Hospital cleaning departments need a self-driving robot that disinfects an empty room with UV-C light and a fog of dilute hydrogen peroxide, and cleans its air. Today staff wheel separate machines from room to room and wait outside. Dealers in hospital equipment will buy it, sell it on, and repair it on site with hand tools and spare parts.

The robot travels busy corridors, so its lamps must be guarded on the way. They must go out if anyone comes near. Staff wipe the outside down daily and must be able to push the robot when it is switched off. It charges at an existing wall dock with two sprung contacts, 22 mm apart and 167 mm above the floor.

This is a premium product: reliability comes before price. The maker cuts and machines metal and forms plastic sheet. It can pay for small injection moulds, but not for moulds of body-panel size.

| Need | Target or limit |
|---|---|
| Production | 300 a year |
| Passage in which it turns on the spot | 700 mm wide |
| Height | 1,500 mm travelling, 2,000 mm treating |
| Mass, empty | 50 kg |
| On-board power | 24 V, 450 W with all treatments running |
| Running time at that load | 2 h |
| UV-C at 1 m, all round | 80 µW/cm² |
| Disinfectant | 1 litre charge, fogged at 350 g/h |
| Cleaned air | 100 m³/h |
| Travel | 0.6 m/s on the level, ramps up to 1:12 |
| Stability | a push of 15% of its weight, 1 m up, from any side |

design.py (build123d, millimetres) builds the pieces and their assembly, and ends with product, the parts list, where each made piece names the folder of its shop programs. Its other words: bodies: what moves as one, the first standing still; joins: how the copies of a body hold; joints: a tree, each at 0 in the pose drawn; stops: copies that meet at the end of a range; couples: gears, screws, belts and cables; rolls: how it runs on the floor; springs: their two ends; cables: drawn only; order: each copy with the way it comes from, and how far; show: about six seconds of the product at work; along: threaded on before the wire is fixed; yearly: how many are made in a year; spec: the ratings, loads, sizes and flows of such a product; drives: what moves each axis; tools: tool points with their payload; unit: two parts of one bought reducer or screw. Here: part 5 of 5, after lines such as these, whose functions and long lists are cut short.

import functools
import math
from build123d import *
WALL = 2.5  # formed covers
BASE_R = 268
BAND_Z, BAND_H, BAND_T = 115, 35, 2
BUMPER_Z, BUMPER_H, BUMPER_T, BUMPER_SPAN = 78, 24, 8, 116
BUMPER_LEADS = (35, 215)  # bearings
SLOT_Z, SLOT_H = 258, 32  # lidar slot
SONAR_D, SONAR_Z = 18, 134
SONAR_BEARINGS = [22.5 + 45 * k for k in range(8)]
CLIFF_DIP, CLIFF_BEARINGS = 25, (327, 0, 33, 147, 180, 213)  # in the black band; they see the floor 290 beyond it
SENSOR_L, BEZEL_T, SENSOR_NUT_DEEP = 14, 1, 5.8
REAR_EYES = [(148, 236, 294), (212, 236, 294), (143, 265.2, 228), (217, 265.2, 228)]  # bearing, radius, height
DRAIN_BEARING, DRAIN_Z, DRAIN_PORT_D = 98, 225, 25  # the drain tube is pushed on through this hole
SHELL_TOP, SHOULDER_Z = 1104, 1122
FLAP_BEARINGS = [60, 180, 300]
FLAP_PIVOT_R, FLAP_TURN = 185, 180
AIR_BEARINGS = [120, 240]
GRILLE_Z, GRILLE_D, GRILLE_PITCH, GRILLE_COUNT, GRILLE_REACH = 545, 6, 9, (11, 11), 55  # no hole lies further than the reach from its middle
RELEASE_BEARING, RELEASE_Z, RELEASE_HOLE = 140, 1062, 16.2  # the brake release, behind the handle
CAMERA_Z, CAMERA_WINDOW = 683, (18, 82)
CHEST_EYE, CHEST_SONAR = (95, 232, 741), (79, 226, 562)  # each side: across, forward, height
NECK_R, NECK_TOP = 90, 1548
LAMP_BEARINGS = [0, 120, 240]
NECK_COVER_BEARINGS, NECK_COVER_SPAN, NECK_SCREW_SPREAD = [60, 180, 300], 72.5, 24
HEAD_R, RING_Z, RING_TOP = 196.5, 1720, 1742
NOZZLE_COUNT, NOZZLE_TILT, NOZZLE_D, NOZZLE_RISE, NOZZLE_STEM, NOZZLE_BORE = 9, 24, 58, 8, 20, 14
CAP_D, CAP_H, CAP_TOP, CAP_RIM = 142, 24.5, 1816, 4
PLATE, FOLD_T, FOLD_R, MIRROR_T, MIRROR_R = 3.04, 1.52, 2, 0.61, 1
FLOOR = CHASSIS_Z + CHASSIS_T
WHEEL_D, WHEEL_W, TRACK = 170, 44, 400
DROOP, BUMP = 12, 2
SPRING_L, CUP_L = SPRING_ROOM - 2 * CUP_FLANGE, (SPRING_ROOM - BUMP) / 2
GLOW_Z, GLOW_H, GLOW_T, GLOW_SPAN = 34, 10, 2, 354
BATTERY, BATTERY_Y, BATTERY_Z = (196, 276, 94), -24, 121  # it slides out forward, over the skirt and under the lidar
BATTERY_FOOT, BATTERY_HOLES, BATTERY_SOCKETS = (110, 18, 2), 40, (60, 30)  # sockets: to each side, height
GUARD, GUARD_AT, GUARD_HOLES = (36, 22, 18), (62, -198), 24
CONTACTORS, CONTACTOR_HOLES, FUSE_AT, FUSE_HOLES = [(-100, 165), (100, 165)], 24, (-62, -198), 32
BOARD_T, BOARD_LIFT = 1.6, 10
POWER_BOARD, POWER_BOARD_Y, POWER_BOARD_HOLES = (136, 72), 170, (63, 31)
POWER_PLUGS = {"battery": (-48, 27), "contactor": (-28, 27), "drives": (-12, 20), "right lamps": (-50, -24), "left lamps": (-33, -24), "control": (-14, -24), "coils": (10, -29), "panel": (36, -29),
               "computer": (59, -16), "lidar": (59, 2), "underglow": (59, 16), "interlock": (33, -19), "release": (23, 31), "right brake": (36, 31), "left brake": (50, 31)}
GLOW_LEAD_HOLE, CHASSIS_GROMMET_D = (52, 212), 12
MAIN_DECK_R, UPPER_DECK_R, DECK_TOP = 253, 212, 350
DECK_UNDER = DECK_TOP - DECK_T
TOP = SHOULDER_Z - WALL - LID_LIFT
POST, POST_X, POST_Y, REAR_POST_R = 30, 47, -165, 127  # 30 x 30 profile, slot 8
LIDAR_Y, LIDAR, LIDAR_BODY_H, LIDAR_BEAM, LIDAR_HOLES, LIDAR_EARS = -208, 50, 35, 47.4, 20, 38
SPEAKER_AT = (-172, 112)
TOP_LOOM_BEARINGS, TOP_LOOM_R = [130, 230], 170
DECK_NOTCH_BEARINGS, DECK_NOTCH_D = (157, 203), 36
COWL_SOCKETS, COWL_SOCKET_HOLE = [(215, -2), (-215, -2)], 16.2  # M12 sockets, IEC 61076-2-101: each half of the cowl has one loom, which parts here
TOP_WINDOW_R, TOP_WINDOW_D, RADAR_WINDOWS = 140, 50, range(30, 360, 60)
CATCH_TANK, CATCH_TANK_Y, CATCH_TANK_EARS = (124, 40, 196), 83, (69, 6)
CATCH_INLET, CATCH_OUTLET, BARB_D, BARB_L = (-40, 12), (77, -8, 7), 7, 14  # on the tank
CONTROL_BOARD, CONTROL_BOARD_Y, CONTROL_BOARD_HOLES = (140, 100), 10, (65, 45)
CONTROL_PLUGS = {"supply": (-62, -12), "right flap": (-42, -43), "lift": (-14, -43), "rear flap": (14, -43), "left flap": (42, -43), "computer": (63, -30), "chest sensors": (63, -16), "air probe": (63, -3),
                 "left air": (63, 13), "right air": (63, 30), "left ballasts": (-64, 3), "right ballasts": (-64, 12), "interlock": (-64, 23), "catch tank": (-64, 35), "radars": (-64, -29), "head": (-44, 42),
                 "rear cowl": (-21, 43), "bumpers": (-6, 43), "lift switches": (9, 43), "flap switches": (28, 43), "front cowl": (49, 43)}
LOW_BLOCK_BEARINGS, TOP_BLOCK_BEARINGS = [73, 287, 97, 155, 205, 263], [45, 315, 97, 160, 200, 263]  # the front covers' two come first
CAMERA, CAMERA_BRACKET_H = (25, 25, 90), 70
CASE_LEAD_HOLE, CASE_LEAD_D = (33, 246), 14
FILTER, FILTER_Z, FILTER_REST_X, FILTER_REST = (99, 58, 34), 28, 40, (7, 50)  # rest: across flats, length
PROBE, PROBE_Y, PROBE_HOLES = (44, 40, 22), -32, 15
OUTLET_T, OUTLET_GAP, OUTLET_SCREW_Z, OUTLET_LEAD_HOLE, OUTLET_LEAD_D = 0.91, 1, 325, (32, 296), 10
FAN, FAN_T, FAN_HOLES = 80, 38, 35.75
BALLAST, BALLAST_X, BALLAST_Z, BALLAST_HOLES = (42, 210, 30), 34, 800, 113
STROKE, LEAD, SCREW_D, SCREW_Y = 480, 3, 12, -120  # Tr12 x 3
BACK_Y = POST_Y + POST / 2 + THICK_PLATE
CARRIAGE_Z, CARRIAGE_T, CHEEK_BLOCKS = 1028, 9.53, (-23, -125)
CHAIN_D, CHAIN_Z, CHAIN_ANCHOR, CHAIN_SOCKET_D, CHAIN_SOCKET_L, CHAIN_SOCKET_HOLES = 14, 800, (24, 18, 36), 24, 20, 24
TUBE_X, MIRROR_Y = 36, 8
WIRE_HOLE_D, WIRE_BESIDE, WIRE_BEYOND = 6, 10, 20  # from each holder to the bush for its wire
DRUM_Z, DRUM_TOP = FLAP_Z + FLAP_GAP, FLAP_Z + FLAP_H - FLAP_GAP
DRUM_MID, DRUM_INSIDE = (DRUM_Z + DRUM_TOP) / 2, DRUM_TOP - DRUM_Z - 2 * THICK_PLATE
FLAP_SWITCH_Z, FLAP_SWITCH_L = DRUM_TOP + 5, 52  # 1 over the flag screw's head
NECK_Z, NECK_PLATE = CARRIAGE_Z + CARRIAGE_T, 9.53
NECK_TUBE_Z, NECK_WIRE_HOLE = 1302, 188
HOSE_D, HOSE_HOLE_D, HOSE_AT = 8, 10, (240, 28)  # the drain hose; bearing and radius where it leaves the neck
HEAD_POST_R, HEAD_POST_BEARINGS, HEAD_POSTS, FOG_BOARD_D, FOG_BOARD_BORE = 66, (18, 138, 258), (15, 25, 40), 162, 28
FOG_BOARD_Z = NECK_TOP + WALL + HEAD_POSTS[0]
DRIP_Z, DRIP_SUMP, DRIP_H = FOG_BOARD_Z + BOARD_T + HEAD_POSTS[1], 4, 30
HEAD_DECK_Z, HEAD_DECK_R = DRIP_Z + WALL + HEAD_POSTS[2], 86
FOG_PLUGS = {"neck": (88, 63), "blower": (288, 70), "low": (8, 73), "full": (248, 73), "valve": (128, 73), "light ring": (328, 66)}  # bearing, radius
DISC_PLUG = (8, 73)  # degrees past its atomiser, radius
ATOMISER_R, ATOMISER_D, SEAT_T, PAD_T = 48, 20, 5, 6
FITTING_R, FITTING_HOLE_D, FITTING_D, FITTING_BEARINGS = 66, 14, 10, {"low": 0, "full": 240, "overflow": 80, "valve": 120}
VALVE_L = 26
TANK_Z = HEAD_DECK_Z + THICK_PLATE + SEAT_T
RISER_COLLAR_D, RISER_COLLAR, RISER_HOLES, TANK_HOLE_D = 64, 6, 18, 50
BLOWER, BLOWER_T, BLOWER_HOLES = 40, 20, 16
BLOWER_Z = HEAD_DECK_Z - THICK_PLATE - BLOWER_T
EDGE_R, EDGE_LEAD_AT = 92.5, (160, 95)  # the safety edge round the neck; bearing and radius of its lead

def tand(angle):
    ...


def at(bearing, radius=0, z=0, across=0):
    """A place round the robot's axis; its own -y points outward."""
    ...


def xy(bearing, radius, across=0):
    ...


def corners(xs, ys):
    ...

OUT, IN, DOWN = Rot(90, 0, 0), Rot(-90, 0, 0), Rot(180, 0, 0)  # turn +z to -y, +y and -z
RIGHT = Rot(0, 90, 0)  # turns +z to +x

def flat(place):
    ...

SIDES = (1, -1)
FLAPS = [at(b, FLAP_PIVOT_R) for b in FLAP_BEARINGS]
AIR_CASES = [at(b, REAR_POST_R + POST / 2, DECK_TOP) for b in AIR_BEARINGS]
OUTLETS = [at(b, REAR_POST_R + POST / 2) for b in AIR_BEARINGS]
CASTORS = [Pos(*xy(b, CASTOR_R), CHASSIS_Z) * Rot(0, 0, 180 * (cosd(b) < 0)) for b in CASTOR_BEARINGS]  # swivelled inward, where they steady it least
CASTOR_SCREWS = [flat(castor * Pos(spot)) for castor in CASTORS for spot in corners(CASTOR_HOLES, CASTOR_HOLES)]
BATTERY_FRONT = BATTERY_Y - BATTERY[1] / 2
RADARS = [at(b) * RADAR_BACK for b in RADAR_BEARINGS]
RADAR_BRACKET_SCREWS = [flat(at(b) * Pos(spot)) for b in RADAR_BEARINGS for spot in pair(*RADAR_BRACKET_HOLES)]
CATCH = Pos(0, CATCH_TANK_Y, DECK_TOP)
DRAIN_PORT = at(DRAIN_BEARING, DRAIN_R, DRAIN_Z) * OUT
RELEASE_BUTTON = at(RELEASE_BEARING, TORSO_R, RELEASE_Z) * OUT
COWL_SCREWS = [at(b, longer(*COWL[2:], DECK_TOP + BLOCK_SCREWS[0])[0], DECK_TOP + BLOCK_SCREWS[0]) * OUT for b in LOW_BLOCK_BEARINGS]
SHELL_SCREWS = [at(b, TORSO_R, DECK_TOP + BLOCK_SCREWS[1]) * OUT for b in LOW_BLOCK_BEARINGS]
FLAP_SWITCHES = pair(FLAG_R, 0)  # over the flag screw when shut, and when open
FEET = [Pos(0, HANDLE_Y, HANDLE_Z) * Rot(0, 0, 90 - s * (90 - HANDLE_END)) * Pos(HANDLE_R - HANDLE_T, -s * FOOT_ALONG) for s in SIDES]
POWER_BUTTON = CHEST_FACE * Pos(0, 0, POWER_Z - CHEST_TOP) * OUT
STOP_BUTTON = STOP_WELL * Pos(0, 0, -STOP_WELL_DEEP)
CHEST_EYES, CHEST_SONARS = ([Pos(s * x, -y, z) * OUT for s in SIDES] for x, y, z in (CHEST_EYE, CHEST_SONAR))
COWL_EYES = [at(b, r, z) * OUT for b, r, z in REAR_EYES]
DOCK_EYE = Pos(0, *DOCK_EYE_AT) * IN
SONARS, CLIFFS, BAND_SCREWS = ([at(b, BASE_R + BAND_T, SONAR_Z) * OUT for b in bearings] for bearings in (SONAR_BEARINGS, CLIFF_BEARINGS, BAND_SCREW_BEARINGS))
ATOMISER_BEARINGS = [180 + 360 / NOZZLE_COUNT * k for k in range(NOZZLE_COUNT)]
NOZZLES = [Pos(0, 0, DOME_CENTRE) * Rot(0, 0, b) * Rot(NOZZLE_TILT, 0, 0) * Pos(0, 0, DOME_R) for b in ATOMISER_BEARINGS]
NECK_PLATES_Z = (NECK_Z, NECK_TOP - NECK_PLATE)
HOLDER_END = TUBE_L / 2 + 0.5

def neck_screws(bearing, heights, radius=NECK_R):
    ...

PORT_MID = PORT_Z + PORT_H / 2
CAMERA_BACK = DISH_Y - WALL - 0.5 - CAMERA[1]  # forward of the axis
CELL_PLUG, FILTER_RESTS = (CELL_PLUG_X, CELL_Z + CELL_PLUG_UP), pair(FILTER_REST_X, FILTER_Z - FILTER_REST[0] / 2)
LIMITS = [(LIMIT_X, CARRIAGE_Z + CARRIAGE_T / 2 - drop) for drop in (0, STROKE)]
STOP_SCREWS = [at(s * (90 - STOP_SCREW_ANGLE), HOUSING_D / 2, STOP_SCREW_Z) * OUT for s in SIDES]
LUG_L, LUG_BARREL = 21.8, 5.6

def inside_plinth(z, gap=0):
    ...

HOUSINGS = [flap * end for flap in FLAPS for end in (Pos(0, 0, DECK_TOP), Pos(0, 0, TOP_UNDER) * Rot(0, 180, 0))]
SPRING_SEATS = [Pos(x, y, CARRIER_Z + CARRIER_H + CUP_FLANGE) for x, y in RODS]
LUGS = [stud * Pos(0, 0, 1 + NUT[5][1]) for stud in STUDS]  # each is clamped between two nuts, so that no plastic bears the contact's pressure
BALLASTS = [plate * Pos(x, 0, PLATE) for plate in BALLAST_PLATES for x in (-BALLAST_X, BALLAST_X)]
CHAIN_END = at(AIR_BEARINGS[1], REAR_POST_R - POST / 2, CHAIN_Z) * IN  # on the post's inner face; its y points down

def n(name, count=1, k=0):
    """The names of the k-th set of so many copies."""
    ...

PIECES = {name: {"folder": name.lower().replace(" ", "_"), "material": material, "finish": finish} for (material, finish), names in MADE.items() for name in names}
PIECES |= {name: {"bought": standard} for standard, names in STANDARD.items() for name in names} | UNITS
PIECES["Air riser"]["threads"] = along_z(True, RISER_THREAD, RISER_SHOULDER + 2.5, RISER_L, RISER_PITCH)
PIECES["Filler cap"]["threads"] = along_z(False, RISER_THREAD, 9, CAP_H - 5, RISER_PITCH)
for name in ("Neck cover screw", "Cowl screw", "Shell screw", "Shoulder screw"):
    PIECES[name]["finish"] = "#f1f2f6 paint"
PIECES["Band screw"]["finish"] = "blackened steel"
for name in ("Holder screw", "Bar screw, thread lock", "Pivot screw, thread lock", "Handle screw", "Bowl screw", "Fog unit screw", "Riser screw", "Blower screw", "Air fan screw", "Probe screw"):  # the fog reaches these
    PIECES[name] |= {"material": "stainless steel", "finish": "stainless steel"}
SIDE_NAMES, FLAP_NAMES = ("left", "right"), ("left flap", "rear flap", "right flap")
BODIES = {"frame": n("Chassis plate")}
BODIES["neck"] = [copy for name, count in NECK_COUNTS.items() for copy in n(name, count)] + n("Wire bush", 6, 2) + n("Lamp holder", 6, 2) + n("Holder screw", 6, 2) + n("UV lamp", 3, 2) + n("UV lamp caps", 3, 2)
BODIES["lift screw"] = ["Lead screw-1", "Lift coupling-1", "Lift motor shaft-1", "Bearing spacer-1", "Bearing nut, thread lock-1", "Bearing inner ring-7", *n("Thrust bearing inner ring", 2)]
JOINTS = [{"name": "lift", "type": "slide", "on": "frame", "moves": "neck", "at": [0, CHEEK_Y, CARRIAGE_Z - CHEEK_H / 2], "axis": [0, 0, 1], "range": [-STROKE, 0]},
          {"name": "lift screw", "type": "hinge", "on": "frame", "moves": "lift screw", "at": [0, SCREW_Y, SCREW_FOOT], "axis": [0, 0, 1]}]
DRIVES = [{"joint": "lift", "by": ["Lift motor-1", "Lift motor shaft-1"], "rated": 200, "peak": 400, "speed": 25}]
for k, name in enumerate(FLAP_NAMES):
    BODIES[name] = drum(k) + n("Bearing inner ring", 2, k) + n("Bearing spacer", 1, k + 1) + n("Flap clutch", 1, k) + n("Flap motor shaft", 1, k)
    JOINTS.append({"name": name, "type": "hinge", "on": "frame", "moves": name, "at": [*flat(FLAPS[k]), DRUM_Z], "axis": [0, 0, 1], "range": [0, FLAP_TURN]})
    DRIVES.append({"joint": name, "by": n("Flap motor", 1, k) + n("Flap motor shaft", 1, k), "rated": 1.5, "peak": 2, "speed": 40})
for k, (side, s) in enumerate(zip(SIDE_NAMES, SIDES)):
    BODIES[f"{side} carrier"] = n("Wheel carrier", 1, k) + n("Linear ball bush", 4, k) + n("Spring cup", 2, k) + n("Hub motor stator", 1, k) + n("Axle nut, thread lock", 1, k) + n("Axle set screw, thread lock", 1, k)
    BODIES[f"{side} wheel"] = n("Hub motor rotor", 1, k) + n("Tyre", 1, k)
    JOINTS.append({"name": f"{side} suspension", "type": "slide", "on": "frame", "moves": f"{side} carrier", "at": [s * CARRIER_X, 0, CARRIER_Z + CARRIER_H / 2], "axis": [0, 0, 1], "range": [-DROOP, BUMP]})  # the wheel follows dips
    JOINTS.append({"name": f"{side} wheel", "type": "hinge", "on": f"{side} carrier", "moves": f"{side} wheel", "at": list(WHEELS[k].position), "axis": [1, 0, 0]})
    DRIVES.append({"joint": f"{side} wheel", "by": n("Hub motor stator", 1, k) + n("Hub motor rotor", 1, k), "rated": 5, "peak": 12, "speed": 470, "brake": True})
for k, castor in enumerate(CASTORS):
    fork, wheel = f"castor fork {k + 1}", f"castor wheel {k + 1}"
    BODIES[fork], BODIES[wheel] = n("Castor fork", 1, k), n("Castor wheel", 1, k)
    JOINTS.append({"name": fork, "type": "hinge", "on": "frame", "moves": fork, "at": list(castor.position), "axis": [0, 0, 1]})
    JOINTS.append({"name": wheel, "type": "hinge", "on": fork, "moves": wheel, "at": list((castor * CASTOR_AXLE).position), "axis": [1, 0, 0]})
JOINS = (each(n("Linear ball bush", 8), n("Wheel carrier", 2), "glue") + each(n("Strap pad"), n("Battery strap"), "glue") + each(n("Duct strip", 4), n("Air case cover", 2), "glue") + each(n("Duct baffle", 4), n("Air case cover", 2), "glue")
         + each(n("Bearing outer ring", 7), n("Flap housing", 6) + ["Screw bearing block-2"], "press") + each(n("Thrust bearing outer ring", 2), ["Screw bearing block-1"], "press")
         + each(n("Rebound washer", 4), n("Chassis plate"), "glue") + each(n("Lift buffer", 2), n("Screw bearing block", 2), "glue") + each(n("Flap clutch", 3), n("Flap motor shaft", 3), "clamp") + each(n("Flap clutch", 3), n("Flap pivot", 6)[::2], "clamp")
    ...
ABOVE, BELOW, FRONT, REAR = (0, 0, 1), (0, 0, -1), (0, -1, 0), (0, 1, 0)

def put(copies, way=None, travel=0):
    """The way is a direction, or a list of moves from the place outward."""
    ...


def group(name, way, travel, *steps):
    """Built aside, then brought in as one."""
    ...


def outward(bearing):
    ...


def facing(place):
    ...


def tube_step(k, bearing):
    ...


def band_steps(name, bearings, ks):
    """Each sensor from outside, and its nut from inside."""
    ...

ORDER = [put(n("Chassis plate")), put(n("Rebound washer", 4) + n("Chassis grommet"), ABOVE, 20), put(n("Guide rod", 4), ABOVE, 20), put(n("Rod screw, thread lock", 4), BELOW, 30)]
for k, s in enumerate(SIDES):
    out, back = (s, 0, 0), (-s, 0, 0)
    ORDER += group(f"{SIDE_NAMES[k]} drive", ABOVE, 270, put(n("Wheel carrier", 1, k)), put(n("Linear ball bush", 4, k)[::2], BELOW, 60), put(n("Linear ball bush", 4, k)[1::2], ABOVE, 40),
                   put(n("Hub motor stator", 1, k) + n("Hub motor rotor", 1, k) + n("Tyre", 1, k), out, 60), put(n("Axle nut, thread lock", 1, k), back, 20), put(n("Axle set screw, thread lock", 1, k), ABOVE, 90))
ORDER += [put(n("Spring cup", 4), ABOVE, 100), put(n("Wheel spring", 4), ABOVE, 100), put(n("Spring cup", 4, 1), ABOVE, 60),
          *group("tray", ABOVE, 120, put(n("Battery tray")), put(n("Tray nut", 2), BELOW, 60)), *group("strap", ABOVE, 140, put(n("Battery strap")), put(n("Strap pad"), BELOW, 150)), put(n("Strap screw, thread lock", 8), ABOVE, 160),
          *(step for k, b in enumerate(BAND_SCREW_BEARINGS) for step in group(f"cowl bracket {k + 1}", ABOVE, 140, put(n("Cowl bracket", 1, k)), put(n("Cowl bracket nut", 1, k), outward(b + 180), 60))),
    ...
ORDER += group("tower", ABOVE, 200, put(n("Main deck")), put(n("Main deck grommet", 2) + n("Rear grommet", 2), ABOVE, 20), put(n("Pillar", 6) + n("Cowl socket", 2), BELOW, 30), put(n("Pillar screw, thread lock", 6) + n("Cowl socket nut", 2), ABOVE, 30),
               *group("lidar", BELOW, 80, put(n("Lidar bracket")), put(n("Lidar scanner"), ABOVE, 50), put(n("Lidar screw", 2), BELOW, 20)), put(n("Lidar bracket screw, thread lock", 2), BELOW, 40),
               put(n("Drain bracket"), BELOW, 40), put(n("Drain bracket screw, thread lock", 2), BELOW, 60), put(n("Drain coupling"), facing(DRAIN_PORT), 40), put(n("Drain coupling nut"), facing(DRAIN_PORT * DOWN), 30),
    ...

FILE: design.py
ORDER += [put(n("Pillar foot screw, thread lock", 6), BELOW, 30), put(n("Rod screw, thread lock", 4, 1), ABOVE, 120),
          *(put(n("Castor plate", 1, k) + n("Castor fork", 1, k) + n("Castor wheel", 1, k), BELOW, 30) for k in range(len(CASTORS))),
          put(n("Castor screw, thread lock", len(CASTOR_SCREWS)), BELOW, 80), put(n("Skirt standoff", 8), BELOW, 30),
          *group("skirt", BELOW, 140, put(n("Skirt")), put(["Bumper strip-1"], FRONT, 30), put(["Bumper strip-2"], REAR, 30)),
          *group("plinth", BELOW, 70, put(n("Plinth")), put(n("Underglow LED strip"), BELOW, 40)), put(n("Skirt screw", 8), BELOW, 50),
          put(n("Cover block", 6), ABOVE, 30), put(n("Cover block screw", 6), ABOVE, 50),
          put(n("Board standoff", 4, 1), ABOVE, 30), put(n("Control board"), ABOVE, 30), put(n("Board screw", 4, 1), ABOVE, 30), put(n("Slot nut", 17), ABOVE, 680),
          put(n("Catch tank"), ABOVE, 30), put(n("Catch tank screw, nylon patch", 2), ABOVE, 30),
          put(n("Chain anchor"), facing(CHAIN_END), 30), put(n("Chain anchor screw, thread lock"), facing(CHAIN_END), 30),
          *group("backplate", REAR, 30, put(n("Backplate")), put(n("Rail dowel", 3), REAR, 20)), put(n("Backplate screw", 6), REAR, 30), put(n("Lift rail", 2), REAR, 30), put(n("Rail screw", 18), REAR, 30),
          put(n("Rail block", 4), ABOVE, 200), put(n("Carriage cheek", 2), REAR, 30), put(n("Cheek screw", 16), REAR, 50),
          *group("lift motor", REAR, 60, put(n("Lift motor block")), put(["Lift motor-1", "Lift motor shaft-1"], BELOW, 30), put(n("Lift motor screw", 4), ABOVE, 30), put(n("Lift coupling"), ABOVE, 30)),
          put(n("Block dowel", 1, 2) + n("Lift block screw", 2, 2), FRONT, 50),
          *group("lead screw", ABOVE, 620, put(["Screw bearing block-1"]), *(put(n("Thrust bearing inner ring", 1, k) + n("Thrust bearing outer ring", 1, k), ABOVE, 30) for k in range(2)), put(["Lift buffer-1"], ABOVE, 20),
                 put(["Lead screw-1", "Lead nut-1"], ABOVE, 70), put(["Bearing spacer-1"] + n("Lead nut pin, thread lock", 4), BELOW, 40), put(n("Bearing nut, thread lock"), BELOW, 40)),
          put(n("Block dowel") + n("Lift block screw", 2) + n("Lift limit switch", 2), FRONT, 50), put(n("Switch lock nut", 2, 3), FRONT, 30),
          *group("camera", FRONT, 30, put(n("Camera bracket")), put(n("Depth camera"), FRONT, 20), put(n("Camera screw", 2), REAR, 40)), put(n("Camera bracket screw, thread lock", 2), FRONT, 60)]
for k, b in enumerate(AIR_BEARINGS):
    out, back = outward(b), outward(b + 180)
    probe = [put(n("Air probe"), back, 70), put(n("Probe screw", 2), ABOVE, 20)] if k == 0 else []
    ORDER += [*group(f"air case {k + 1}", ABOVE, 740, put(n("Air case", 1, k)), put(n("Fan lead grommet", 1, k), back, 20), put(n("Cell plug", 1, k) + n("Filter rest", 2, k), out, 70),
                     put(n("Cell plug nut", 1, k) + n("Filter rest screw", 2, k), back, 20)), put(n("Air case screw, thread lock", 2, k), out, 80),
              *group(f"air cover {k + 1}", ABOVE, 740, put(n("Air case cover", 1, k)), put(n("Air fan", 1, k), back, 70), put(n("Air fan screw", 4, k), out, 20), *probe), put(n("Air cover screw", 4, k), out, 30), put(n("Duct strip", 2, k), out, 30), put(n("Duct baffle", 2, k), out, 30),
              put(n("Ballast plate", 1, k), out, 30), put(n("Ballast plate screw, thread lock", 2, k), out, 30), put([n("Twin ballast", 2), ["Triple ballast-1", "Twin ballast-3"]][k], out, 30), put(n("Ballast screw, thread lock", 4, k), out, 50)]
ORDER += group("neck", ABOVE, 120, put(n("Neck spine")), put(["Neck end plate-1"], BELOW, 20), put(n("Carriage plate"), BELOW, 20), put(n("Spine foot screw", 3) + n("Chain socket"), BELOW, 50),
               put(n("Chain socket screw", 2), BELOW, 30), put(["Neck end plate-2"], ABOVE, 20), put(n("Spine top screw", 3), ABOVE, 40),
               *(step for k, b in enumerate(LAMP_BEARINGS) for step in (put(n("Neck reflector", 1, k), outward(b), 60), put(n("Wire bush", 2, 6 + k) + n("Lamp holder", 2, 6 + k), outward(b), 60), put(n("Holder screw", 2, 6 + k), outward(b), 60), tube_step(6 + k, b))),
               *(put(n("Neck cover", 1, k), outward(b), 30) for k, b in enumerate(NECK_COVER_BEARINGS)),
               *(put(n("Neck cover screw", 1, k), facing(place), 20) for k, place in enumerate(place for b in NECK_COVER_BEARINGS for place in neck_screws(b, NECK_PLATES_Z))))
ORDER += [put(n("Carriage screw", 4), ABOVE, 60),
          *group("upper screw bearing", ABOVE, 50, put(["Screw bearing block-2"]), put(["Bearing inner ring-7", "Bearing outer ring-7"], BELOW, 30), put(["Lift buffer-2"], BELOW, 20)), put(n("Block dowel", 1, 1) + n("Lift block screw", 2, 1), FRONT, 50),
          put(n("Flap clutch", 3), ABOVE, 40), put(n("Bearing spacer", 4)[1:], ABOVE, 20)]
for k, b in enumerate(FLAP_BEARINGS):
    out, back = outward(b), outward(b + 180)
    ORDER += [*group(f"lower flap bearing {k + 1}", ABOVE, 50, put(n("Flap housing", 1, 2 * k)), put(n("Bearing inner ring", 1, 2 * k) + n("Bearing outer ring", 1, 2 * k), ABOVE, 20)), put(n("Housing screw", 3, 2 * k), ABOVE, 60),
              *(put(n("Stop screw, thread lock", 1, 2 * k + i), facing(HOUSINGS[2 * k] * stop), 10) for i, stop in enumerate(STOP_SCREWS)),
              *group(FLAP_NAMES[k], ABOVE, 50, put(n("Flap end plate", 1, 2 * k)), put(n("Flap pivot", 1, 2 * k), BELOW, 20), put(n("Pivot screw, thread lock", 2, 2 * k), ABOVE, 20), put(n("Flap bar", 2, k), ABOVE, 20),
                     put(n("Bar screw, thread lock", 2, 2 * k), BELOW, 40),
                     *group(f"flap top {k + 1}", ABOVE, 20, put(n("Flap end plate", 1, 2 * k + 1)), put(n("Flap pivot", 1, 2 * k + 1) + n("Flag screw, thread lock", 1, k), ABOVE, 20), put(n("Pivot screw, thread lock", 2, 2 * k + 1), BELOW, 20)),
                     put(n("Bar screw, thread lock", 2, 2 * k + 1), ABOVE, 40), put(n("Flap reflector", 1, k), out, 70), put(n("Stop bolt, thread lock", 1, k), ABOVE, 40),
                     put(n("Wire bush", 4, k) + n("Lamp holder", 4, k), out, 60), put(n("Holder screw", 4, k), out, 60), put(n("Flap skin", 1, k), back, 30))]
ORDER += [put(n("Jamb", 2), ABOVE, 30),
          *group("top plate", ABOVE, 540, put(n("Top plate")), put(n("Post dowel", 4, 1), ABOVE, 20), put(n("Flap housing", 6)[1::2], BELOW, 20), put([copy for k in (1, 3, 5) for copy in n("Housing screw", 3, k)], BELOW, 50),
                 *(put(n("Bearing inner ring", 1, k) + n("Bearing outer ring", 1, k), BELOW, 20) for k in (1, 3, 5)), put(n("Flap switch", 6) + n("Shoulder standoff", 3) + n("Loom grommet", 3)[1:], ABOVE, 60),
                 put(n("Switch lock nut", 6), BELOW, 60),
                 *(step for k, radar in enumerate(RADARS) for step in group(f"radar {k + 1}", BELOW, 60, put(n("Radar bracket", 1, k)), put(n("Presence radar", 1, k), facing(radar), 20), put(n("Radar screw, nylon patch", 2, k), facing(radar * DOWN), 20))),
                 put(n("Radar bracket screw, nylon patch", len(RADAR_BRACKET_SCREWS)), BELOW, 60)),
          put(n("Top plate screw, thread lock", 4), ABOVE, 40),
          *group("rear shell", [(0, 18, 0), (0, 0, 1200)], 0, put(n("Rear shell")), *(put(n("Cover block", 1, 6 + k), outward(b + 180), 30) for k, b in enumerate(TOP_BLOCK_BEARINGS) if k > 1),
                 put(n("Brake release button"), facing(RELEASE_BUTTON), 30), put(n("Brake release nut"), facing(RELEASE_BUTTON * DOWN), 30)),
          *group("front shell", FRONT, 200, put(n("Front shell")), put(n("Chest panel"), REAR, 120), *(put(n("Cover block", 1, 6 + k), outward(b + 180), 30) for k, b in enumerate(TOP_BLOCK_BEARINGS[:2])),
                 put(n("Chest ultrasonic sensor", 2) + n("Infrared sensor", 2, 2), FRONT, 40), put(n("Power button"), facing(POWER_BUTTON), 40), put(n("Power button nut"), facing(POWER_BUTTON * DOWN), 40),
                 put(n("Brow"), FRONT, 120), put(["Emergency stop body-1", "Emergency stop button-1"], facing(STOP_BUTTON), 50), put(n("Stop bracket"), facing(STOP_BUTTON * DOWN), 60),
                 put(n("Emergency stop nut"), facing(STOP_BUTTON * DOWN), 30), put(n("Emergency stop contacts"), facing(STOP_BUTTON * DOWN), 30)),
          put(n("Cover block screw", 6, 1) + n("Stop bracket screw, thread lock", 2), ABOVE, 50), *(put(n("Shell screw", 1, k), facing(place), 20) for k, place in enumerate(SHELL_SCREWS)),
          put(n("Battery"), FRONT, 400), put(n("Battery screw, nylon patch", 2), ABOVE, 30),
          *group("front cowl", FRONT, 280, put(n("Front cowl")), put(["Sonar band-1"], FRONT, 280), *band_steps("Ultrasonic sensor", SONAR_BEARINGS, (0, 1, 6, 7)), *band_steps("Cliff sensor", CLIFF_BEARINGS, (0, 1, 2))),
          *group("rear cowl", REAR, 280, put(n("Rear cowl")), put(["Sonar band-2"], REAR, 280), *band_steps("Ultrasonic sensor", SONAR_BEARINGS, (2, 3, 4, 5)), *band_steps("Cliff sensor", CLIFF_BEARINGS, (3, 4, 5)), put(n("Dock receiver"), FRONT, 30),
                 *(put(n("Seam lap", 1, k), (-s, 0, 0), 30) for k, s in enumerate(SIDES)), *(put(n("Infrared sensor", 1, k), outward(b), 50) for k, (b, *_) in enumerate(REAR_EYES))),
          *(put(n("Cowl screw", 1, k), facing(place), 20) for k, place in enumerate(COWL_SCREWS)), *(put(n("Band screw", 1, k), facing(place), 20) for k, place in enumerate(BAND_SCREWS)),

          *(put(n("Handle foot", 1, k), facing(foot * RIGHT), 80) for k, foot in enumerate(FEET)), put(n("Handle foot screw, thread lock", 4), ABOVE, 50), put(n("Handle"), REAR, 220),
          *(put(n("Handle screw", 2, k), facing(foot * RIGHT), 30) for k, foot in enumerate(FEET)),
          *group("shoulder", ABOVE, 460, put(n("Shoulder cover")), put(n("Wiper ring"), BELOW, 30), put(n("Neck safety edge"), ABOVE, 20)), put(n("Shoulder screw", 3), ABOVE, 20),
          put(n("Head bowl"), ABOVE, 20), put(n("Bowl screw", 3), ABOVE, 190), *group("light ring", ABOVE, 30, put(n("Light ring")), put(n("LED ring"), BELOW, 30)),
          *group("fog unit", ABOVE, 200, put(n("Reservoir")), put(n("Atomiser", NOZZLE_COUNT) + n("Level grommet", 4), BELOW, 20), put(["Level switch-1", "Full switch-1", "Overflow pipe-1"], BELOW, 60),
                 put(["Tank pad-2"], ABOVE, 110), put(n("Air riser"), ABOVE, 130), put(["Tank pad-1"], BELOW, 50), put(n("Head deck"), BELOW, 50), put(n("Riser screw", 4) + n("Drain valve"), BELOW, 60),
                 put(n("Blower spacer"), BELOW, 40), put(n("Fog blower"), BELOW, 40), put(n("Blower screw", 4) + n("Head standoff", 3), BELOW, 50),
                 *group("drip tray", BELOW, 40, put(n("Drip tray")), put(["Level grommet-5"], BELOW, 20), put(n("Hose tail"), BELOW, 20)),
                 put(n("Tray standoff", 3), BELOW, 40), put(n("Atomiser board"), BELOW, 20), put(n("Bowl standoff", 3), BELOW, 20)),
          *(put(n("Fog unit screw", 1, k), [(0, 0, -24), (*xy(b, 170), 0)]) for k, b in enumerate(LAMP_BEARINGS)), put(n("Dome seal"), ABOVE, 110),
          *group("dome", ABOVE, 80, put(n("Head dome")), *(put(n("Fog nozzle", 1, k), facing(place), 20) for k, place in enumerate(NOZZLES))), put(n("Riser washer"), ABOVE, 30), put(n("Dome nut"), ABOVE, 30), put(n("Filler cap"), ABOVE, 30),
          *(tube_step(k, FLAP_BEARINGS[k // 2]) for k in range(6))]
for k, b in enumerate(AIR_BEARINGS):
    ORDER += [put(n("Filter", 1, k), [(0, 0, FILTER[2]), (*xy(b, 90), 0)]), put(n("Plasma cell", 1, k), outward(b), 90),
              *group(f"hatch {k + 1}", outward(b), 30, put(n("Filter hatch", 1, k)), put(n("Hatch magnet", 2, k), outward(b + 180), 20))]


def cable(d, finish, *way):
    """Runs through corners that are rounded to four diameters; a name among them says which body carries the corners that follow."""
    body, stops = "frame", []
    for item in way:
        if isinstance(item, str):
            body = item
        else:
            stops.append((body, item.position if isinstance(item, Location) else Vector(item)))
    legs = [b[1] - a[1] for a, b in zip(stops, stops[1:])]
    halves = [0] + [tand(a.get_angle(b) / 2) for a, b in zip(legs, legs[1:])] + [0]
    through = [(*stops[0], legs[0])]
    for k, (body, corner) in enumerate(stops[1:-1], 1):
        radius = min(4 * d, *(legs[j].length / max(halves[j] + halves[j + 1], 1e-6) for j in (k - 1, k)))
        through += [(body, corner + legs[j].normalized() * s * radius * halves[k], legs[j]) for j, s in ((k - 1, -1), (k, 1))]
    through.append((*stops[-1], legs[-1]))
    kept = [through[0]] + [b for a, b in zip(through, through[1:]) if (b[1] - a[1]).length > 0.2]
    return {"d": d, "finish": finish, "through": [[body, [round(v, 2) for v in spot], [round(v, 3) for v in way.normalized()]] for body, spot, way in kept]}


def rise(spot, *heights):
    """Corners over one spot."""
    return [(spot[0], spot[1], z) for z in heights]


def power_plug(name, z, across=0):
    x, y = POWER_PLUGS[name]
    return rise((x + across, POWER_BOARD_Y + y), FLOOR + BOARD_LIFT + BOARD_T, z)


def control_plug(name, z):
    x, y = CONTROL_PLUGS[name]
    return rise((x, CONTROL_BOARD_Y + y), DECK_TOP + BOARD_LIFT + BOARD_T, z)


def fog_plug(name, z):
    return rise(xy(*FOG_PLUGS[name]), FOG_BOARD_Z + BOARD_T, z)


def terminal(k, s, z):
    return rise((CONTACTORS[k][0] + 9 * s, CONTACTORS[k][1]), FLOOR + 60, z)


def behind(place, length, lead=14):
    """The way out of the back of a sensor."""
    return [place * Pos(0, 0, -length), place * Pos(0, 0, -length - lead)]


def link(a, b, *between):
    return cable(4, GREY_LEAD, *a, *between, *b[::-1])


def fog_lead(finish, bearing, radius, pin, *start):
    """One core: to the foot of a drip loop, over the tray's rim, and down its outside to a pin of its plug."""
    way = ((77, DRIP_LOOP_Z - DRIP_Z), (80.5, DRIP_H + 8), (98, DRIP_H + 8), (84.5, 12), (84, -7), (radius, -7), (radius, -HEAD_POSTS[1]))
    return cable(1.2, finish, "neck", *start, *(at(bearing + pin / 2, r, DRIP_Z + z) for r, z in way))


def loom(places):
    """From each sensor in the black band to the next."""
    return [link(behind(a, SENSOR_L, 12), behind(b, SENSOR_L, 12), (a.position + b.position - Vector(0, 0, 2 * SONAR_Z)).normalized() * 248 + Vector(0, 0, SONAR_Z)) for a, b in zip(places, places[1:])]


def from_pack(x, lane):
    """Out of a socket of the battery, and back under its tray."""
    return [(x, BATTERY_FRONT + 6, SOCKET_Z), (x, BATTERY_FRONT - 14, SOCKET_Z), *rise((lane, BATTERY_FRONT - 56), SOCKET_Z, TUNNEL_Z)]


def from_fuse(x, y, lane):
    return [(x, y, FLOOR + 12), (x, y + 30, FLOOR + 12), (lane, y + 100, TUNNEL_Z)]


def up_behind_pack(lane, z):
    return rise((lane, BATTERY_Y + BATTERY[1] / 2 + 12), TUNNEL_Z, z)


def into_lug(k):
    return [LUGS[k] * Pos(0, y, LUG_BARREL / 2) for y in (LUG_L + 35, LUG_L)]


def down_the_side(plug, s, lane):
    """From a plug of the control board to the room between the decks."""
    return [*control_plug(plug, 386), *rise((s * 108, lane), 386, 332)]


def past_duct(s, z):
    """Between the decks, inboard of an outlet duct and its post."""
    return [(s * 78, 114, z), (s * 76, 40, z)]


def radar_lead(k):
    """Out of a radar's back, and up through the window beside it."""
    return [*behind(RADARS[k], 0, 16), *rise(xy(RADAR_WINDOWS[k], TOP_WINDOW_R + 6), TOP - 22, TOP + 10)]


def ballast_socket(k, end, lead, across=0):
    """end is 1 for the upper socket, which feeds the tubes, and -1 for the lower."""
    return [BALLASTS[k] * Pos(across, end * y, 19) for y in (BALLAST[1] / 2 - 6, BALLAST[1] / 2 + lead)]


# Rails
#   24 V    from the battery (22 to 29 V) through the 40 A main fuse; the charging contacts reach the pack's BMS through the guard, which keeps them dead off the dock
#   drives  24 V through contactor 1: 13 A rated and 30 A peak to the wheel driver, which feeds both hub motors, their encoders and their brakes; 8 A, fused 10 A, to the control board
#   lamps   24 V, 10.4 A, through contactor 2 to the power board's fuses of 10 A and 7.5 A for the two banks of ballasts
#   logic   24 V, 2.5 A, fused 5 A, through the power button and a switch that the controller holds: converters, contactor coils and proximity switches
#   12 V    3 A from the power board: computer, lidar and underglow
#   5 V     1.3 A from the control board: controller, encoders and sensors; the atomiser board makes its own
# The stop button's two channels each hold one contactor, so it cuts wheels, lift, flaps, lamps, fog and plasma; the wheel brakes then fall in.
# Contactor 1's coil also runs through a heartbeat switch, and one that either bumper, the neck's safety edge or a cliff sensor opens without the controller.
# Contactor 2's coil also runs through the six radars' first contacts and a second heartbeat switch; their second contacts gate the ballasts' enable line. The lamps burn while the robot stands.
# The controller senses both rails and both contactors' mirror contacts; it starts nothing on a welded contact, nor after a stop until it is told to.
# On the pack's last tenth of charge it halts the computer and lets the logic rail go, which leaves a drain of 0.5 mA.
# The release button is fed ahead of the power button: while it is held, the brakes lift with the robot off, stopped, or shut down.
# The wheel driver ramps at 1 m/s2, 2.8 N m a wheel, and slows to 0.4 m/s on a slope; the castors of one end would lift from 4.25 N m.
# Lift and flap motors (2.7 and 1 A peak) have a DRV8871 each on the control board, and share a six-core lead with their encoders.
# Ultrasonic, infrared, dock and cliff sensors share an RS-485 bus; the cliff sensors also have an alarm line for each half of the cowl.
# Limit, flap, level and float switches, bumpers, the neck's safety edge and the air probe go to inputs of the control board, which also switches fans, plasma cells, ballasts and drain valve.
# Lidar, camera and speaker hang on the computer, which talks to wheel driver and control board by CAN.
# The drag chain carries the neck's twelve lamp wires and seven cores for the atomiser board (4 A, fused 5 A), which drives the nine discs and has the plugs for blower, level switches, valve and light ring.
RED_LEAD, BLACK_LEAD, GREY_LEAD, LAMP_WIRE, HOSE = "red rubber", "black rubber", "grey rubber", "white rubber", "#d8d8d8 plastic"
PAIR = list(zip(SIDES, (RED_LEAD, BLACK_LEAD)))
SOCKET_Z, TUNNEL_Z, FUSE_TOP = BATTERY_Z + BATTERY_SOCKETS[1], FLOOR + 31, FLOOR + 24
COMPUTER_PORT_Z, DRIVER_PORT_Z, DRIP_LOOP_Z, CATCH_TOP = SLOT_Z + 26, SLOT_Z + 18, DRIP_Z + 17, DECK_TOP + CATCH_TANK[2]
LAMP_WIRE_D = 1.1  # PTFE, 600 V; two go to each holder, for the tube's filament
# Leads are tied down beside their plugs and along posts and pillars; the ties are not drawn
# Where a lead runs on from one sensor or switch to the next, it is one loom that branches at their plugs
CABLES = [
    cable(6, RED_LEAD, (-67, BATTERY_FRONT + 6, SOCKET_Z), *rise((-67, FUSE_AT[1]), SOCKET_Z, FUSE_TOP)),
    cable(6, RED_LEAD, *from_fuse(-58, FUSE_AT[1] + 10, -58), *up_behind_pack(-58, 166), *terminal(0, 1, 166)[::-1]),
    cable(6, BLACK_LEAD, *from_pack(-60, -40), *up_behind_pack(-40, 226), (-122, 170, 226), (-122, 170, DRIVER_PORT_Z), (-61, 170, DRIVER_PORT_Z)),
    cable(6, RED_LEAD, *terminal(0, -1, 190), (-119, 178, 230), (-119, 178, DRIVER_PORT_Z), (-61, 178, DRIVER_PORT_Z)),
    cable(5, RED_LEAD, *terminal(0, -1, 176), *power_plug("drives", 176)[::-1]),
    cable(5, RED_LEAD, *from_fuse(-48, FUSE_AT[1] + 10, -48), *up_behind_pack(-48, 160), *power_plug("battery", 160, 3.6)[::-1]),
    cable(5, BLACK_LEAD, *from_pack(-53, -26), *up_behind_pack(-26, 168), *power_plug("battery", 168, -3.6)[::-1]),
    *(cable(5, RED_LEAD, *terminal(1, s, 164 + 4 * s), *power_plug("contactor", 164 + 4 * s, 3.6 * s)[::-1]) for s in SIDES),
    *(cable(4, GREY_LEAD, *power_plug("coils", FLOOR + 44), (0.55 * x, y, FLOOR + 44), (x - math.copysign(19, x), y, FLOOR + 44)) for x, y in CONTACTORS),
    cable(5, BLACK_LEAD, *from_pack(54, 22), *up_behind_pack(22, PORT_MID + LUG_L + 35), *into_lug(0)),
    cable(5, RED_LEAD, (66, BATTERY_FRONT + 6, SOCKET_Z), *rise((66, GUARD_AT[1]), SOCKET_Z, FLOOR + GUARD[2])),
    cable(5, RED_LEAD, *from_fuse(54, GUARD_AT[1] + GUARD[1] / 2, 50), *up_behind_pack(50, PORT_MID + LUG_L + 35), *into_lug(1)),
    *(cable(4, GREY_LEAD, *power_plug(f"{side} brake", 212), *rise((s * 128, 188), 212, DRIVER_PORT_Z), (s * 80, 192, DRIVER_PORT_Z), (s * 61, 192, DRIVER_PORT_Z)) for side, s in zip(SIDE_NAMES, SIDES)),
    cable(4, GREY_LEAD, *power_plug("release", 200), *rise((135, 176), 200, 312), *past_duct(1, 312), *rise((124, 22), 312, 960), at(102, 162, 985), at(RELEASE_BEARING, 168, 1000), *behind(RELEASE_BUTTON, 18, 32)[::-1]),
    cable(4, GREY_LEAD, *power_plug("interlock", 206), *rise((-135, 175), 206, 326), *past_duct(-1, 326), *rise((-114, 22), 326, 396), *control_plug("interlock", 396)[::-1]),
    *(cable(6, BLACK_LEAD, f"{side} carrier", (s * 137, 0, WHEEL_D / 2), (s * 107, 0, WHEEL_D / 2), "frame", (s * 107, 0, 239), (s * 94, 70, 239), (s * 100, 130, 239), (s * 124, 186, 239), (s * 124, 186, DRIVER_PORT_Z), (s * 61, 186, DRIVER_PORT_Z))
      for side, s in zip(SIDE_NAMES, SIDES)),
    cable(4, BLACK_LEAD, *power_plug("computer", 204), *rise((118, 171), 204, 300), (80, 110, 300), (80, 56, COMPUTER_PORT_Z), (59, 56, COMPUTER_PORT_Z)),
    cable(4, BLACK_LEAD, *power_plug("lidar", 233), (60, -130, 233), (10, -160, 233), (10, LIDAR_Y + LIDAR / 2, 233)),
    cable(5, GREY_LEAD, (0, LIDAR_Y + LIDAR / 2, 243), (0, -140, 243), *rise((160, 14), 232, COMPUTER_PORT_Z), (90, 24, COMPUTER_PORT_Z), (59, 24, COMPUTER_PORT_Z)),
    cable(4, GREY_LEAD, (-59, 56, COMPUTER_PORT_Z), (-80, 56, COMPUTER_PORT_Z), (-80, 164, DRIVER_PORT_Z + 3), (-61, 164, DRIVER_PORT_Z + 3)),
    cable(4, GREY_LEAD, *rise(SPEAKER_AT, SLOT_Z + 20, OUTLET_LEAD_HOLE[1]), *(OUTLETS[1] * Pos(OUTLET_LEAD_HOLE[0], y, OUTLET_LEAD_HOLE[1]) for y in (-20, 24)), (-90, 26, COMPUTER_PORT_Z), (-59, 26, COMPUTER_PORT_Z)),
    cable(4, GREY_LEAD, *control_plug("computer", 380), *rise((108, -4), 380, 310), (96, 33, COMPUTER_PORT_Z), (59, 33, COMPUTER_PORT_Z)),
    cable(4, GREY_LEAD, *control_plug("air probe", DECK_TOP + 54), AIR_CASES[0] * Pos(CASE_LEAD_HOLE[0] + 2.2, 30, 54), *(AIR_CASES[0] * Pos(CASE_LEAD_HOLE[0] + 2.2, y, CASE_LEAD_HOLE[1]) for y in (30, PROBE_Y)),
          AIR_CASES[0] * Pos(PROBE[0] / 2, PROBE_Y, CASE_LEAD_HOLE[1])),
    cable(4, BLACK_LEAD, (59, 40, COMPUTER_PORT_Z), (84, 40, COMPUTER_PORT_Z), (84, -10, 312), *rise((0, POST_Y - 9), 312, 590), *rise((0, -CAMERA_BACK - CAMERA[1] / 2), 610, CAMERA_Z - CAMERA[2] / 2)),
    cable(6, BLACK_LEAD, *power_plug("control", 196), *rise((-131, 181), 196, 318), *past_duct(-1, 318), *rise((-112, 2), 318, 390), *control_plug("supply", 390)[::-1]),
    # Ballasts: a supply to each bank and on to its neighbour, and a line that lights them
    *(cable(5, BLACK_LEAD, *power_plug(f"{side} lamps", 188), *rise((s * 130, 172), 188, 306), *past_duct(s, 306), *rise((s * 131, 12), 306, 620), *ballast_socket(k, -1, 50, -7)[::-1]) for side, s, k in zip(SIDE_NAMES, SIDES, (0, 3))),
    *(cable(5, BLACK_LEAD, *ballast_socket(a, -1, 40, 7), *ballast_socket(b, -1, 40, -7)[::-1]) for a, b in ((0, 1), (3, 2))),
    *(cable(4, GREY_LEAD, *control_plug(f"{side} ballasts", 414), *rise((s * 122, 24), 414, 610), *ballast_socket(k, -1, 62)[::-1]) for side, s, k in zip(SIDE_NAMES, SIDES, (0, 3))),
    *(cable(4, GREY_LEAD, *ballast_socket(a, -1, 50), *ballast_socket(b, -1, 50)[::-1]) for a, b in ((0, 1), (3, 2))),
    # Lift, and the lane between the front posts
    cable(4, BLACK_LEAD, *control_plug("lift", 390), (0, -75, 390), (0, -92, 373), (0, SCREW_Y + 15, 373)),
    *(cable(4, GREY_LEAD, *control_plug("lift switches", 394 + 5 * k), (12, -84, 394 + 5 * k), (12, -92, 330 - 5 * k), *rise((9, POST_Y + 7 - 6 * k), 330 - 5 * k, z - 70), *rise((x, BACK_Y - 40), z - 30, z), (x, BACK_Y - 23.5, z)) for k, (x, z) in enumerate(LIMITS)),
    cable(5, BLACK_LEAD, *power_plug("panel", 180), *rise((132, 183), 180, 300), *past_duct(1, 318), (70, -50, 318), *rise((-8, POST_Y - 3), 318, 960), STOP_BUTTON * Pos(-8, -45, -28), STOP_BUTTON * Pos(-8, -14, -28)),
    cable(4, GREY_LEAD, STOP_BUTTON * Pos(6, -14, -24), STOP_BUTTON * Pos(6, -50, -24), *behind(POWER_BUTTON, 24, 24)[::-1]),
    cable(4, GREY_LEAD, *control_plug("chest sensors", 386), (-12, -80, 404), (-12, -92, 334), *rise((-6, POST_Y + 7), 334, 420), (-6, -170, 500), (10, -198, CHEST_SONAR[2]), *behind(CHEST_SONARS[0], 14)[::-1]),
    link(behind(CHEST_SONARS[0], 14, 20), behind(CHEST_SONARS[1], 14, 20)),
    *(link(behind(sonar, 14, 20), behind(eye, 12, 24)) for sonar, eye in zip(CHEST_SONARS, CHEST_EYES)),
    # Each half of the cowl carries its own loom, with a loop of slack to its socket at the seam
    *(cable(4, GREY_LEAD, *down_the_side(f"{half} cowl", s, 4), *rise(spot, 304, SLOT_Z - PLATE + 19)) for half, s, spot in zip(("front", "rear"), SIDES, COWL_SOCKETS)),
    *(cable(4, GREY_LEAD, *rise(spot, SLOT_Z - PLATE - 4, 204), (s * 200, s * 96, 204), (s * 236, s * 90, 204), (s * 240, -s * 50, 196), *behind(sonar, 14, 20)[::-1]) for s, spot, sonar in zip(SIDES, COWL_SOCKETS, SONARS[1::4])),
    *loom([SONARS[1], CLIFFS[2], SONARS[0], CLIFFS[1], SONARS[7], CLIFFS[0], SONARS[6]]),
    *loom([SONARS[5], CLIFFS[5], SONARS[4], CLIFFS[4], SONARS[3], CLIFFS[3], SONARS[2]]),
    *(link(behind(CLIFFS[k], 14), behind(eye, 12)) for k, eye in zip((3, 5), COWL_EYES[2:])),
    *(link(behind(COWL_EYES[k + 2], 12), behind(COWL_EYES[k], 12), at(b, 241, 232), at(b, 241, 268)) for k, b in enumerate(DECK_NOTCH_BEARINGS)),
    link(behind(COWL_EYES[0], 12), behind(DOCK_EYE, 17)),
    *(cable(4, GREY_LEAD, *down_the_side("bumpers", s, 12), (s * 150, 6, 300), *rise((s * 180, 2), 290, 212), (s * 180, -s * 80, 208), at(b, 222, 205), *(at(b, r, BUMPER_Z + BUMPER_H / 2) for r in (222, BASE_R - 1.4))) for s, b in zip(SIDES, BUMPER_LEADS)),
    cable(4, BLACK_LEAD, *power_plug("underglow", 112), *rise(GLOW_LEAD_HOLE, 112, GLOW_Z + GLOW_H / 2), at(163, *inside_plinth(GLOW_Z + GLOW_H / 2, GLOW_T))),
    # The radars' contacts lie in series, in two chains
    cable(4, GREY_LEAD, *control_plug("radars", 420), *rise(xy(220, 116), 420, 960), at(216, 166, 990), *rise(xy(TOP_LOOM_BEARINGS[1], TOP_LOOM_R, -10), TOP - 50, TOP + 10), *radar_lead(3)[::-1]),
    *(link(radar_lead(k), radar_lead(k + 1), at(RADAR_WINDOWS[k] + 30, TOP_WINDOW_R + 6, TOP + 10)) for k in range(len(RADARS) - 1)),
    # Neck and head
    cable(5, LAMP_WIRE, *ballast_socket(2, 1, 36), at(222, 112, BALLAST_Z + 141), *(CHAIN_END * Pos(-6, -y, 12) for y in (70, CHAIN_ANCHOR[2] / 2))),
    cable(5, BLACK_LEAD, *control_plug("head", 400), *rise(xy(262, 112), 410, CHAIN_Z + 60), *(CHAIN_END * Pos(6, -y, 12) for y in (60, CHAIN_ANCHOR[2] / 2))),
    cable(CHAIN_D, BLACK_LEAD, *(CHAIN_END * Pos(0, y, CHAIN_ANCHOR[1] / 2) for y in (CHAIN_ANCHOR[2] / 2, 112)), "neck", *rise((0, 0), CHAIN_Z - 112, CARRIAGE_Z - CHAIN_SOCKET_L)),  # the drag chain
    # The drain hose slides in its hole in the carriage, is tied along the drag chain, and ends on the catch tank, whose float shuts the valve. The tank empties only through a tube pushed onto the drain coupling.
    cable(HOSE_D, HOSE, "neck", *rise((0, 0), DRIP_Z - DRIP_SUMP - 20, NECK_Z + 110), *rise(xy(*HOSE_AT), NECK_Z + 30, CARRIAGE_Z - 40), *rise(xy(HOSE_AT[0], 0, -12), CARRIAGE_Z - 130, CHAIN_Z - 112),
          "frame", *rise(xy(HOSE_AT[0], 103, -17), CHAIN_Z - 112, CHAIN_Z + 30), *rise(flat(CATCH * Pos(CATCH_INLET)), CHAIN_Z + 30, CATCH_TOP + BARB_L)),
    cable(HOSE_D, HOSE, *(CATCH * Pos(CATCH_OUTLET) * Pos(0, -y) for y in (BARB_L + 5, 45)), *rise((126, -6), DECK_TOP + CATCH_OUTLET[2], 312), *rise(xy(DRAIN_BEARING, 168), 286, DRAIN_Z), DRAIN_PORT * Pos(0, 0, -10 - BARB_L)),
    cable(3, GREY_LEAD, *rise(flat(CATCH * Pos(-CATCH_INLET[0], CATCH_INLET[1])), CATCH_TOP + 6, CATCH_TOP + 20), *rise((67, 78), CATCH_TOP + 20, 426), (67, 57, 426), *control_plug("catch tank", 426)[::-1]),
    # Hose, neck lead and light ring's lead have 220 of slack, so that the fog unit lifts clear of the bowl before they are parted
    cable(5, BLACK_LEAD, "neck", *rise((0, -6), CARRIAGE_Z + CHAIN_SOCKET_L, NECK_Z + 60), *(at(90 * k, 24, NECK_Z + 150 + 15 * k) for k in range(18)), *rise((9, 0), NECK_TOP - 50, DRIP_Z - 9), *fog_plug("neck", DRIP_Z - 9)[::-1]),
    cable(3, BLACK_LEAD, "neck", *fog_plug("light ring", DRIP_Z - 7), *(at(FOG_PLUGS["light ring"][0] - b, r, DRIP_Z + z) for b, r, z in ((0, 84, -7), (0, 84.5, 14), (0, 98, 36), (0, 162, 84), (30, 168, 88), (60, 168, 88))),
          *rise(xy(FOG_PLUGS["light ring"][0] - 90, 176), DRIP_Z + 96, RING_TOP - WALL - 2)),
    cable(3.2, GREY_LEAD, *rise(xy(*EDGE_LEAD_AT), SHOULDER_Z - WALL, TOP + 20), *rise(flat(FLAPS[1] * Pos(FLAP_SWITCHES[0])), TOP + 20, FLAP_SWITCH_Z + FLAP_SWITCH_L)),
    # Each lead from the reservoir hangs in a drip loop over the tray
    *(fog_lead(lead, b + DISC_PLUG[0], DISC_PLUG[1], s, *rise(xy(b + s, ATOMISER_R), TANK_Z - SEAT_T - 4, DRIP_LOOP_Z)) for b in ATOMISER_BEARINGS for s, lead in PAIR),
    *(fog_lead(lead, *FOG_PLUGS[name], 2 * s, *rise(xy(FITTING_BEARINGS[name] + 2 * s, FITTING_R), TANK_Z - 12, DRIP_LOOP_Z)) for name in ("low", "full") for s, lead in PAIR + [(0, GREY_LEAD)]),
    *(fog_lead(lead, *FOG_PLUGS["valve"], s, *rise(xy(FITTING_BEARINGS["valve"] + 6, FITTING_R - s), HEAD_DECK_Z - VALVE_L, DRIP_Z + 9)) for s, lead in PAIR),
    *(fog_lead(lead, *FOG_PLUGS["blower"], s, (-BLOWER / 2, -6 - s, BLOWER_Z + BLOWER_T / 2)) for s, lead in PAIR),
]
for k, (flap, name) in enumerate(zip(FLAPS, FLAP_NAMES)):
    motor = [flap * Pos(0, y, DECK_UNDER - 12.6) for y in (74.5, 92)]
    way_down = [(112, -8), (-112, 18), (-112, -8)][k]
    CABLES.append(cable(4, BLACK_LEAD, *control_plug(name, 384), *rise(way_down, 384, DECK_UNDER - 12.6), *motor[::-1]))
    # The lamp wires run over the top plate, down the hollow pivot, where they twist, and through the reflector
    bearing, ballast = (TOP_LOOM_BEARINGS[k // 2], (0, 1, 3)[k])
    for lane, ((x, s), pin) in enumerate((end, pin) for end in corners(1, 1) for pin in SIDES):
        bore_spot, across, z = flat(flap * at(45 * lane, 1.6)), x * (TUBE_X + WIRE_BESIDE) + 0.6 * pin, DRUM_MID + s * (HOLDER_END + WIRE_BEYOND)
        CABLES.append(cable(LAMP_WIRE_D, LAMP_WIRE, *ballast_socket(ballast, 1, 40, 2 * lane - 7), *rise(xy(bearing, TOP_LOOM_R + 1.2 * lane - 4, 3 * k - 3), TOP - 50, TOP + 16 + 1.2 * lane), *rise(bore_spot, TOP + 16 + 1.2 * lane),
                            name, *rise(bore_spot, DRUM_TOP - 30), *(flap * Pos(*spot) for spot in ((14 * x + 0.6 * pin, 24, DRUM_TOP - 50), (across, 22, z + 24), (across, 22, z), (across, -2, z), (across, -2, z - 10 * s)))))
    # The flap's two switches share one lead
    tops = [flat(flap * Pos(spot)) for spot in FLAP_SWITCHES]
    riser, round_tank = (100, 140, 260)[k], [(74, 53, 408)] * (k == 1)
    CABLES.append(cable(4, GREY_LEAD, *control_plug("flap switches", 404 + 4 * k), *round_tank, *rise(xy(riser, 116), 404 + 4 * k, 960), at(riser, 166, 990), *rise(xy(bearing, TOP_LOOM_R - 8, 4 * k - 4), TOP - 50, TOP + 30), *rise(tops[k == 0], TOP + 30, FLAP_SWITCH_Z + FLAP_SWITCH_L)))
    CABLES.append(cable(4, GREY_LEAD, *rise(tops[0], FLAP_SWITCH_Z + FLAP_SWITCH_L, TOP + 34), *rise(tops[1], TOP + 34, FLAP_SWITCH_Z + FLAP_SWITCH_L)))
for case, side in zip(AIR_CASES, SIDE_NAMES):
    fan_lead = (CASE_LEAD_HOLE[0] - 2.2, CASE_LEAD_HOLE[1])
    for (x, z), ends in ((CELL_PLUG, [(8 - FOLD_T, CELL_PLUG[1])]), (fan_lead, [(-46, fan_lead[1]), (-46, GRILLE_Z - DECK_TOP + FAN / 2)])):
        CABLES.append(cable(4, BLACK_LEAD, *control_plug(f"{side} air", DECK_TOP + 50), case * Pos(x, 24, 50), case * Pos(x, 24, z), *(case * Pos(x, *end) for end in ends)))
for b in LAMP_BEARINGS:
    for s, pin in corners(1, 0.6):
        z = NECK_TUBE_Z + s * NECK_WIRE_HOLE
        CABLES.append(cable(LAMP_WIRE_D, LAMP_WIRE, "neck", *(at(b, 4, h, 6 + 2 * s + pin) for h in (CARRIAGE_Z + CHAIN_SOCKET_L, NECK_Z + 30)),
                            *(at(b, r, h, WIRE_BESIDE + pin) for r, h in ((28, NECK_Z + 56), (28, z), (50, z), (50, z + s * (HOLDER_END - NECK_WIRE_HOLE))))))

SHUT, OPEN = {name: FLAP_TURN for name in FLAP_NAMES}, {name: 0 for name in FLAP_NAMES}

product = {
    "name": "UV disinfection mobile robot",
    "yearly": 300,
    "pieces": PIECES,
    "bodies": BODIES,
    "joins": JOINS,
    "joints": JOINTS,
    "drives": DRIVES,
    "couples": [{"follows": "lift screw", "drive": "lift", "ratio": -360 / LEAD, "between": ["Lead screw-1", "Lead nut-1"], "unit": True}],
    "springs": [{"copy": f"Wheel spring-{k + 1}", "from": [f"{SIDE_NAMES[k // 2]} carrier", list(seat.position)], "to": ["frame", list((seat * Pos(0, 0, SPRING_L)).position)]} for k, seat in enumerate(SPRING_SEATS)],
    "stops": [{"joint": f"{side} suspension", "at": end, "between": meet} for k, side in enumerate(SIDE_NAMES)
              for end, meet in ((BUMP, n("Spring cup", 8)[2 * k::4]), (-DROOP, n("Wheel carrier", 1, k) + n("Rebound washer", 1, 2 * k)))],
    "rolls": {"along": [0, -1, 0], "wheels": [[f"{side} wheel", f"Tyre-{k + 1}"] for k, side in enumerate(SIDE_NAMES)] + [[f"castor wheel {k}", f"Castor wheel-{k}"] for k in range(1, len(CASTORS) + 1)]},
    "tools": [{"on": "Reservoir-1", "at": [0, -RISER_COLLAR_D / 2 - 2, TANK_Z + WALL], "payload_kg": 1.55}],  # the 1,000 ml charge, and what stays over the discs
    "cables": CABLES,
    "order": ORDER,
    "show": [{"move": {"lift": -STROKE, **SHUT}, "seconds": 1.5}, {"move": {"roll": 500}, "seconds": 1.5}, {"move": {"lift": 0, **OPEN}, "seconds": 2}, {"light": True, "seconds": 0.5}, {"move": {"roll": 0}, "seconds": 1.5}],
    "spec": {"size": [2 * (BASE_R + BAND_T), None, CAP_TOP], "grams": 50000, "volts": 24, "watts": 450, "run_hours": 2,
             "flows": [{"of": "air", "bar": 0.001, "in": [0, 0, HEAD_DECK_Z + 2], "out": list(NOZZLES[0].position), "bore": 8}]},  # the blower drives the fog out of the nozzles
}
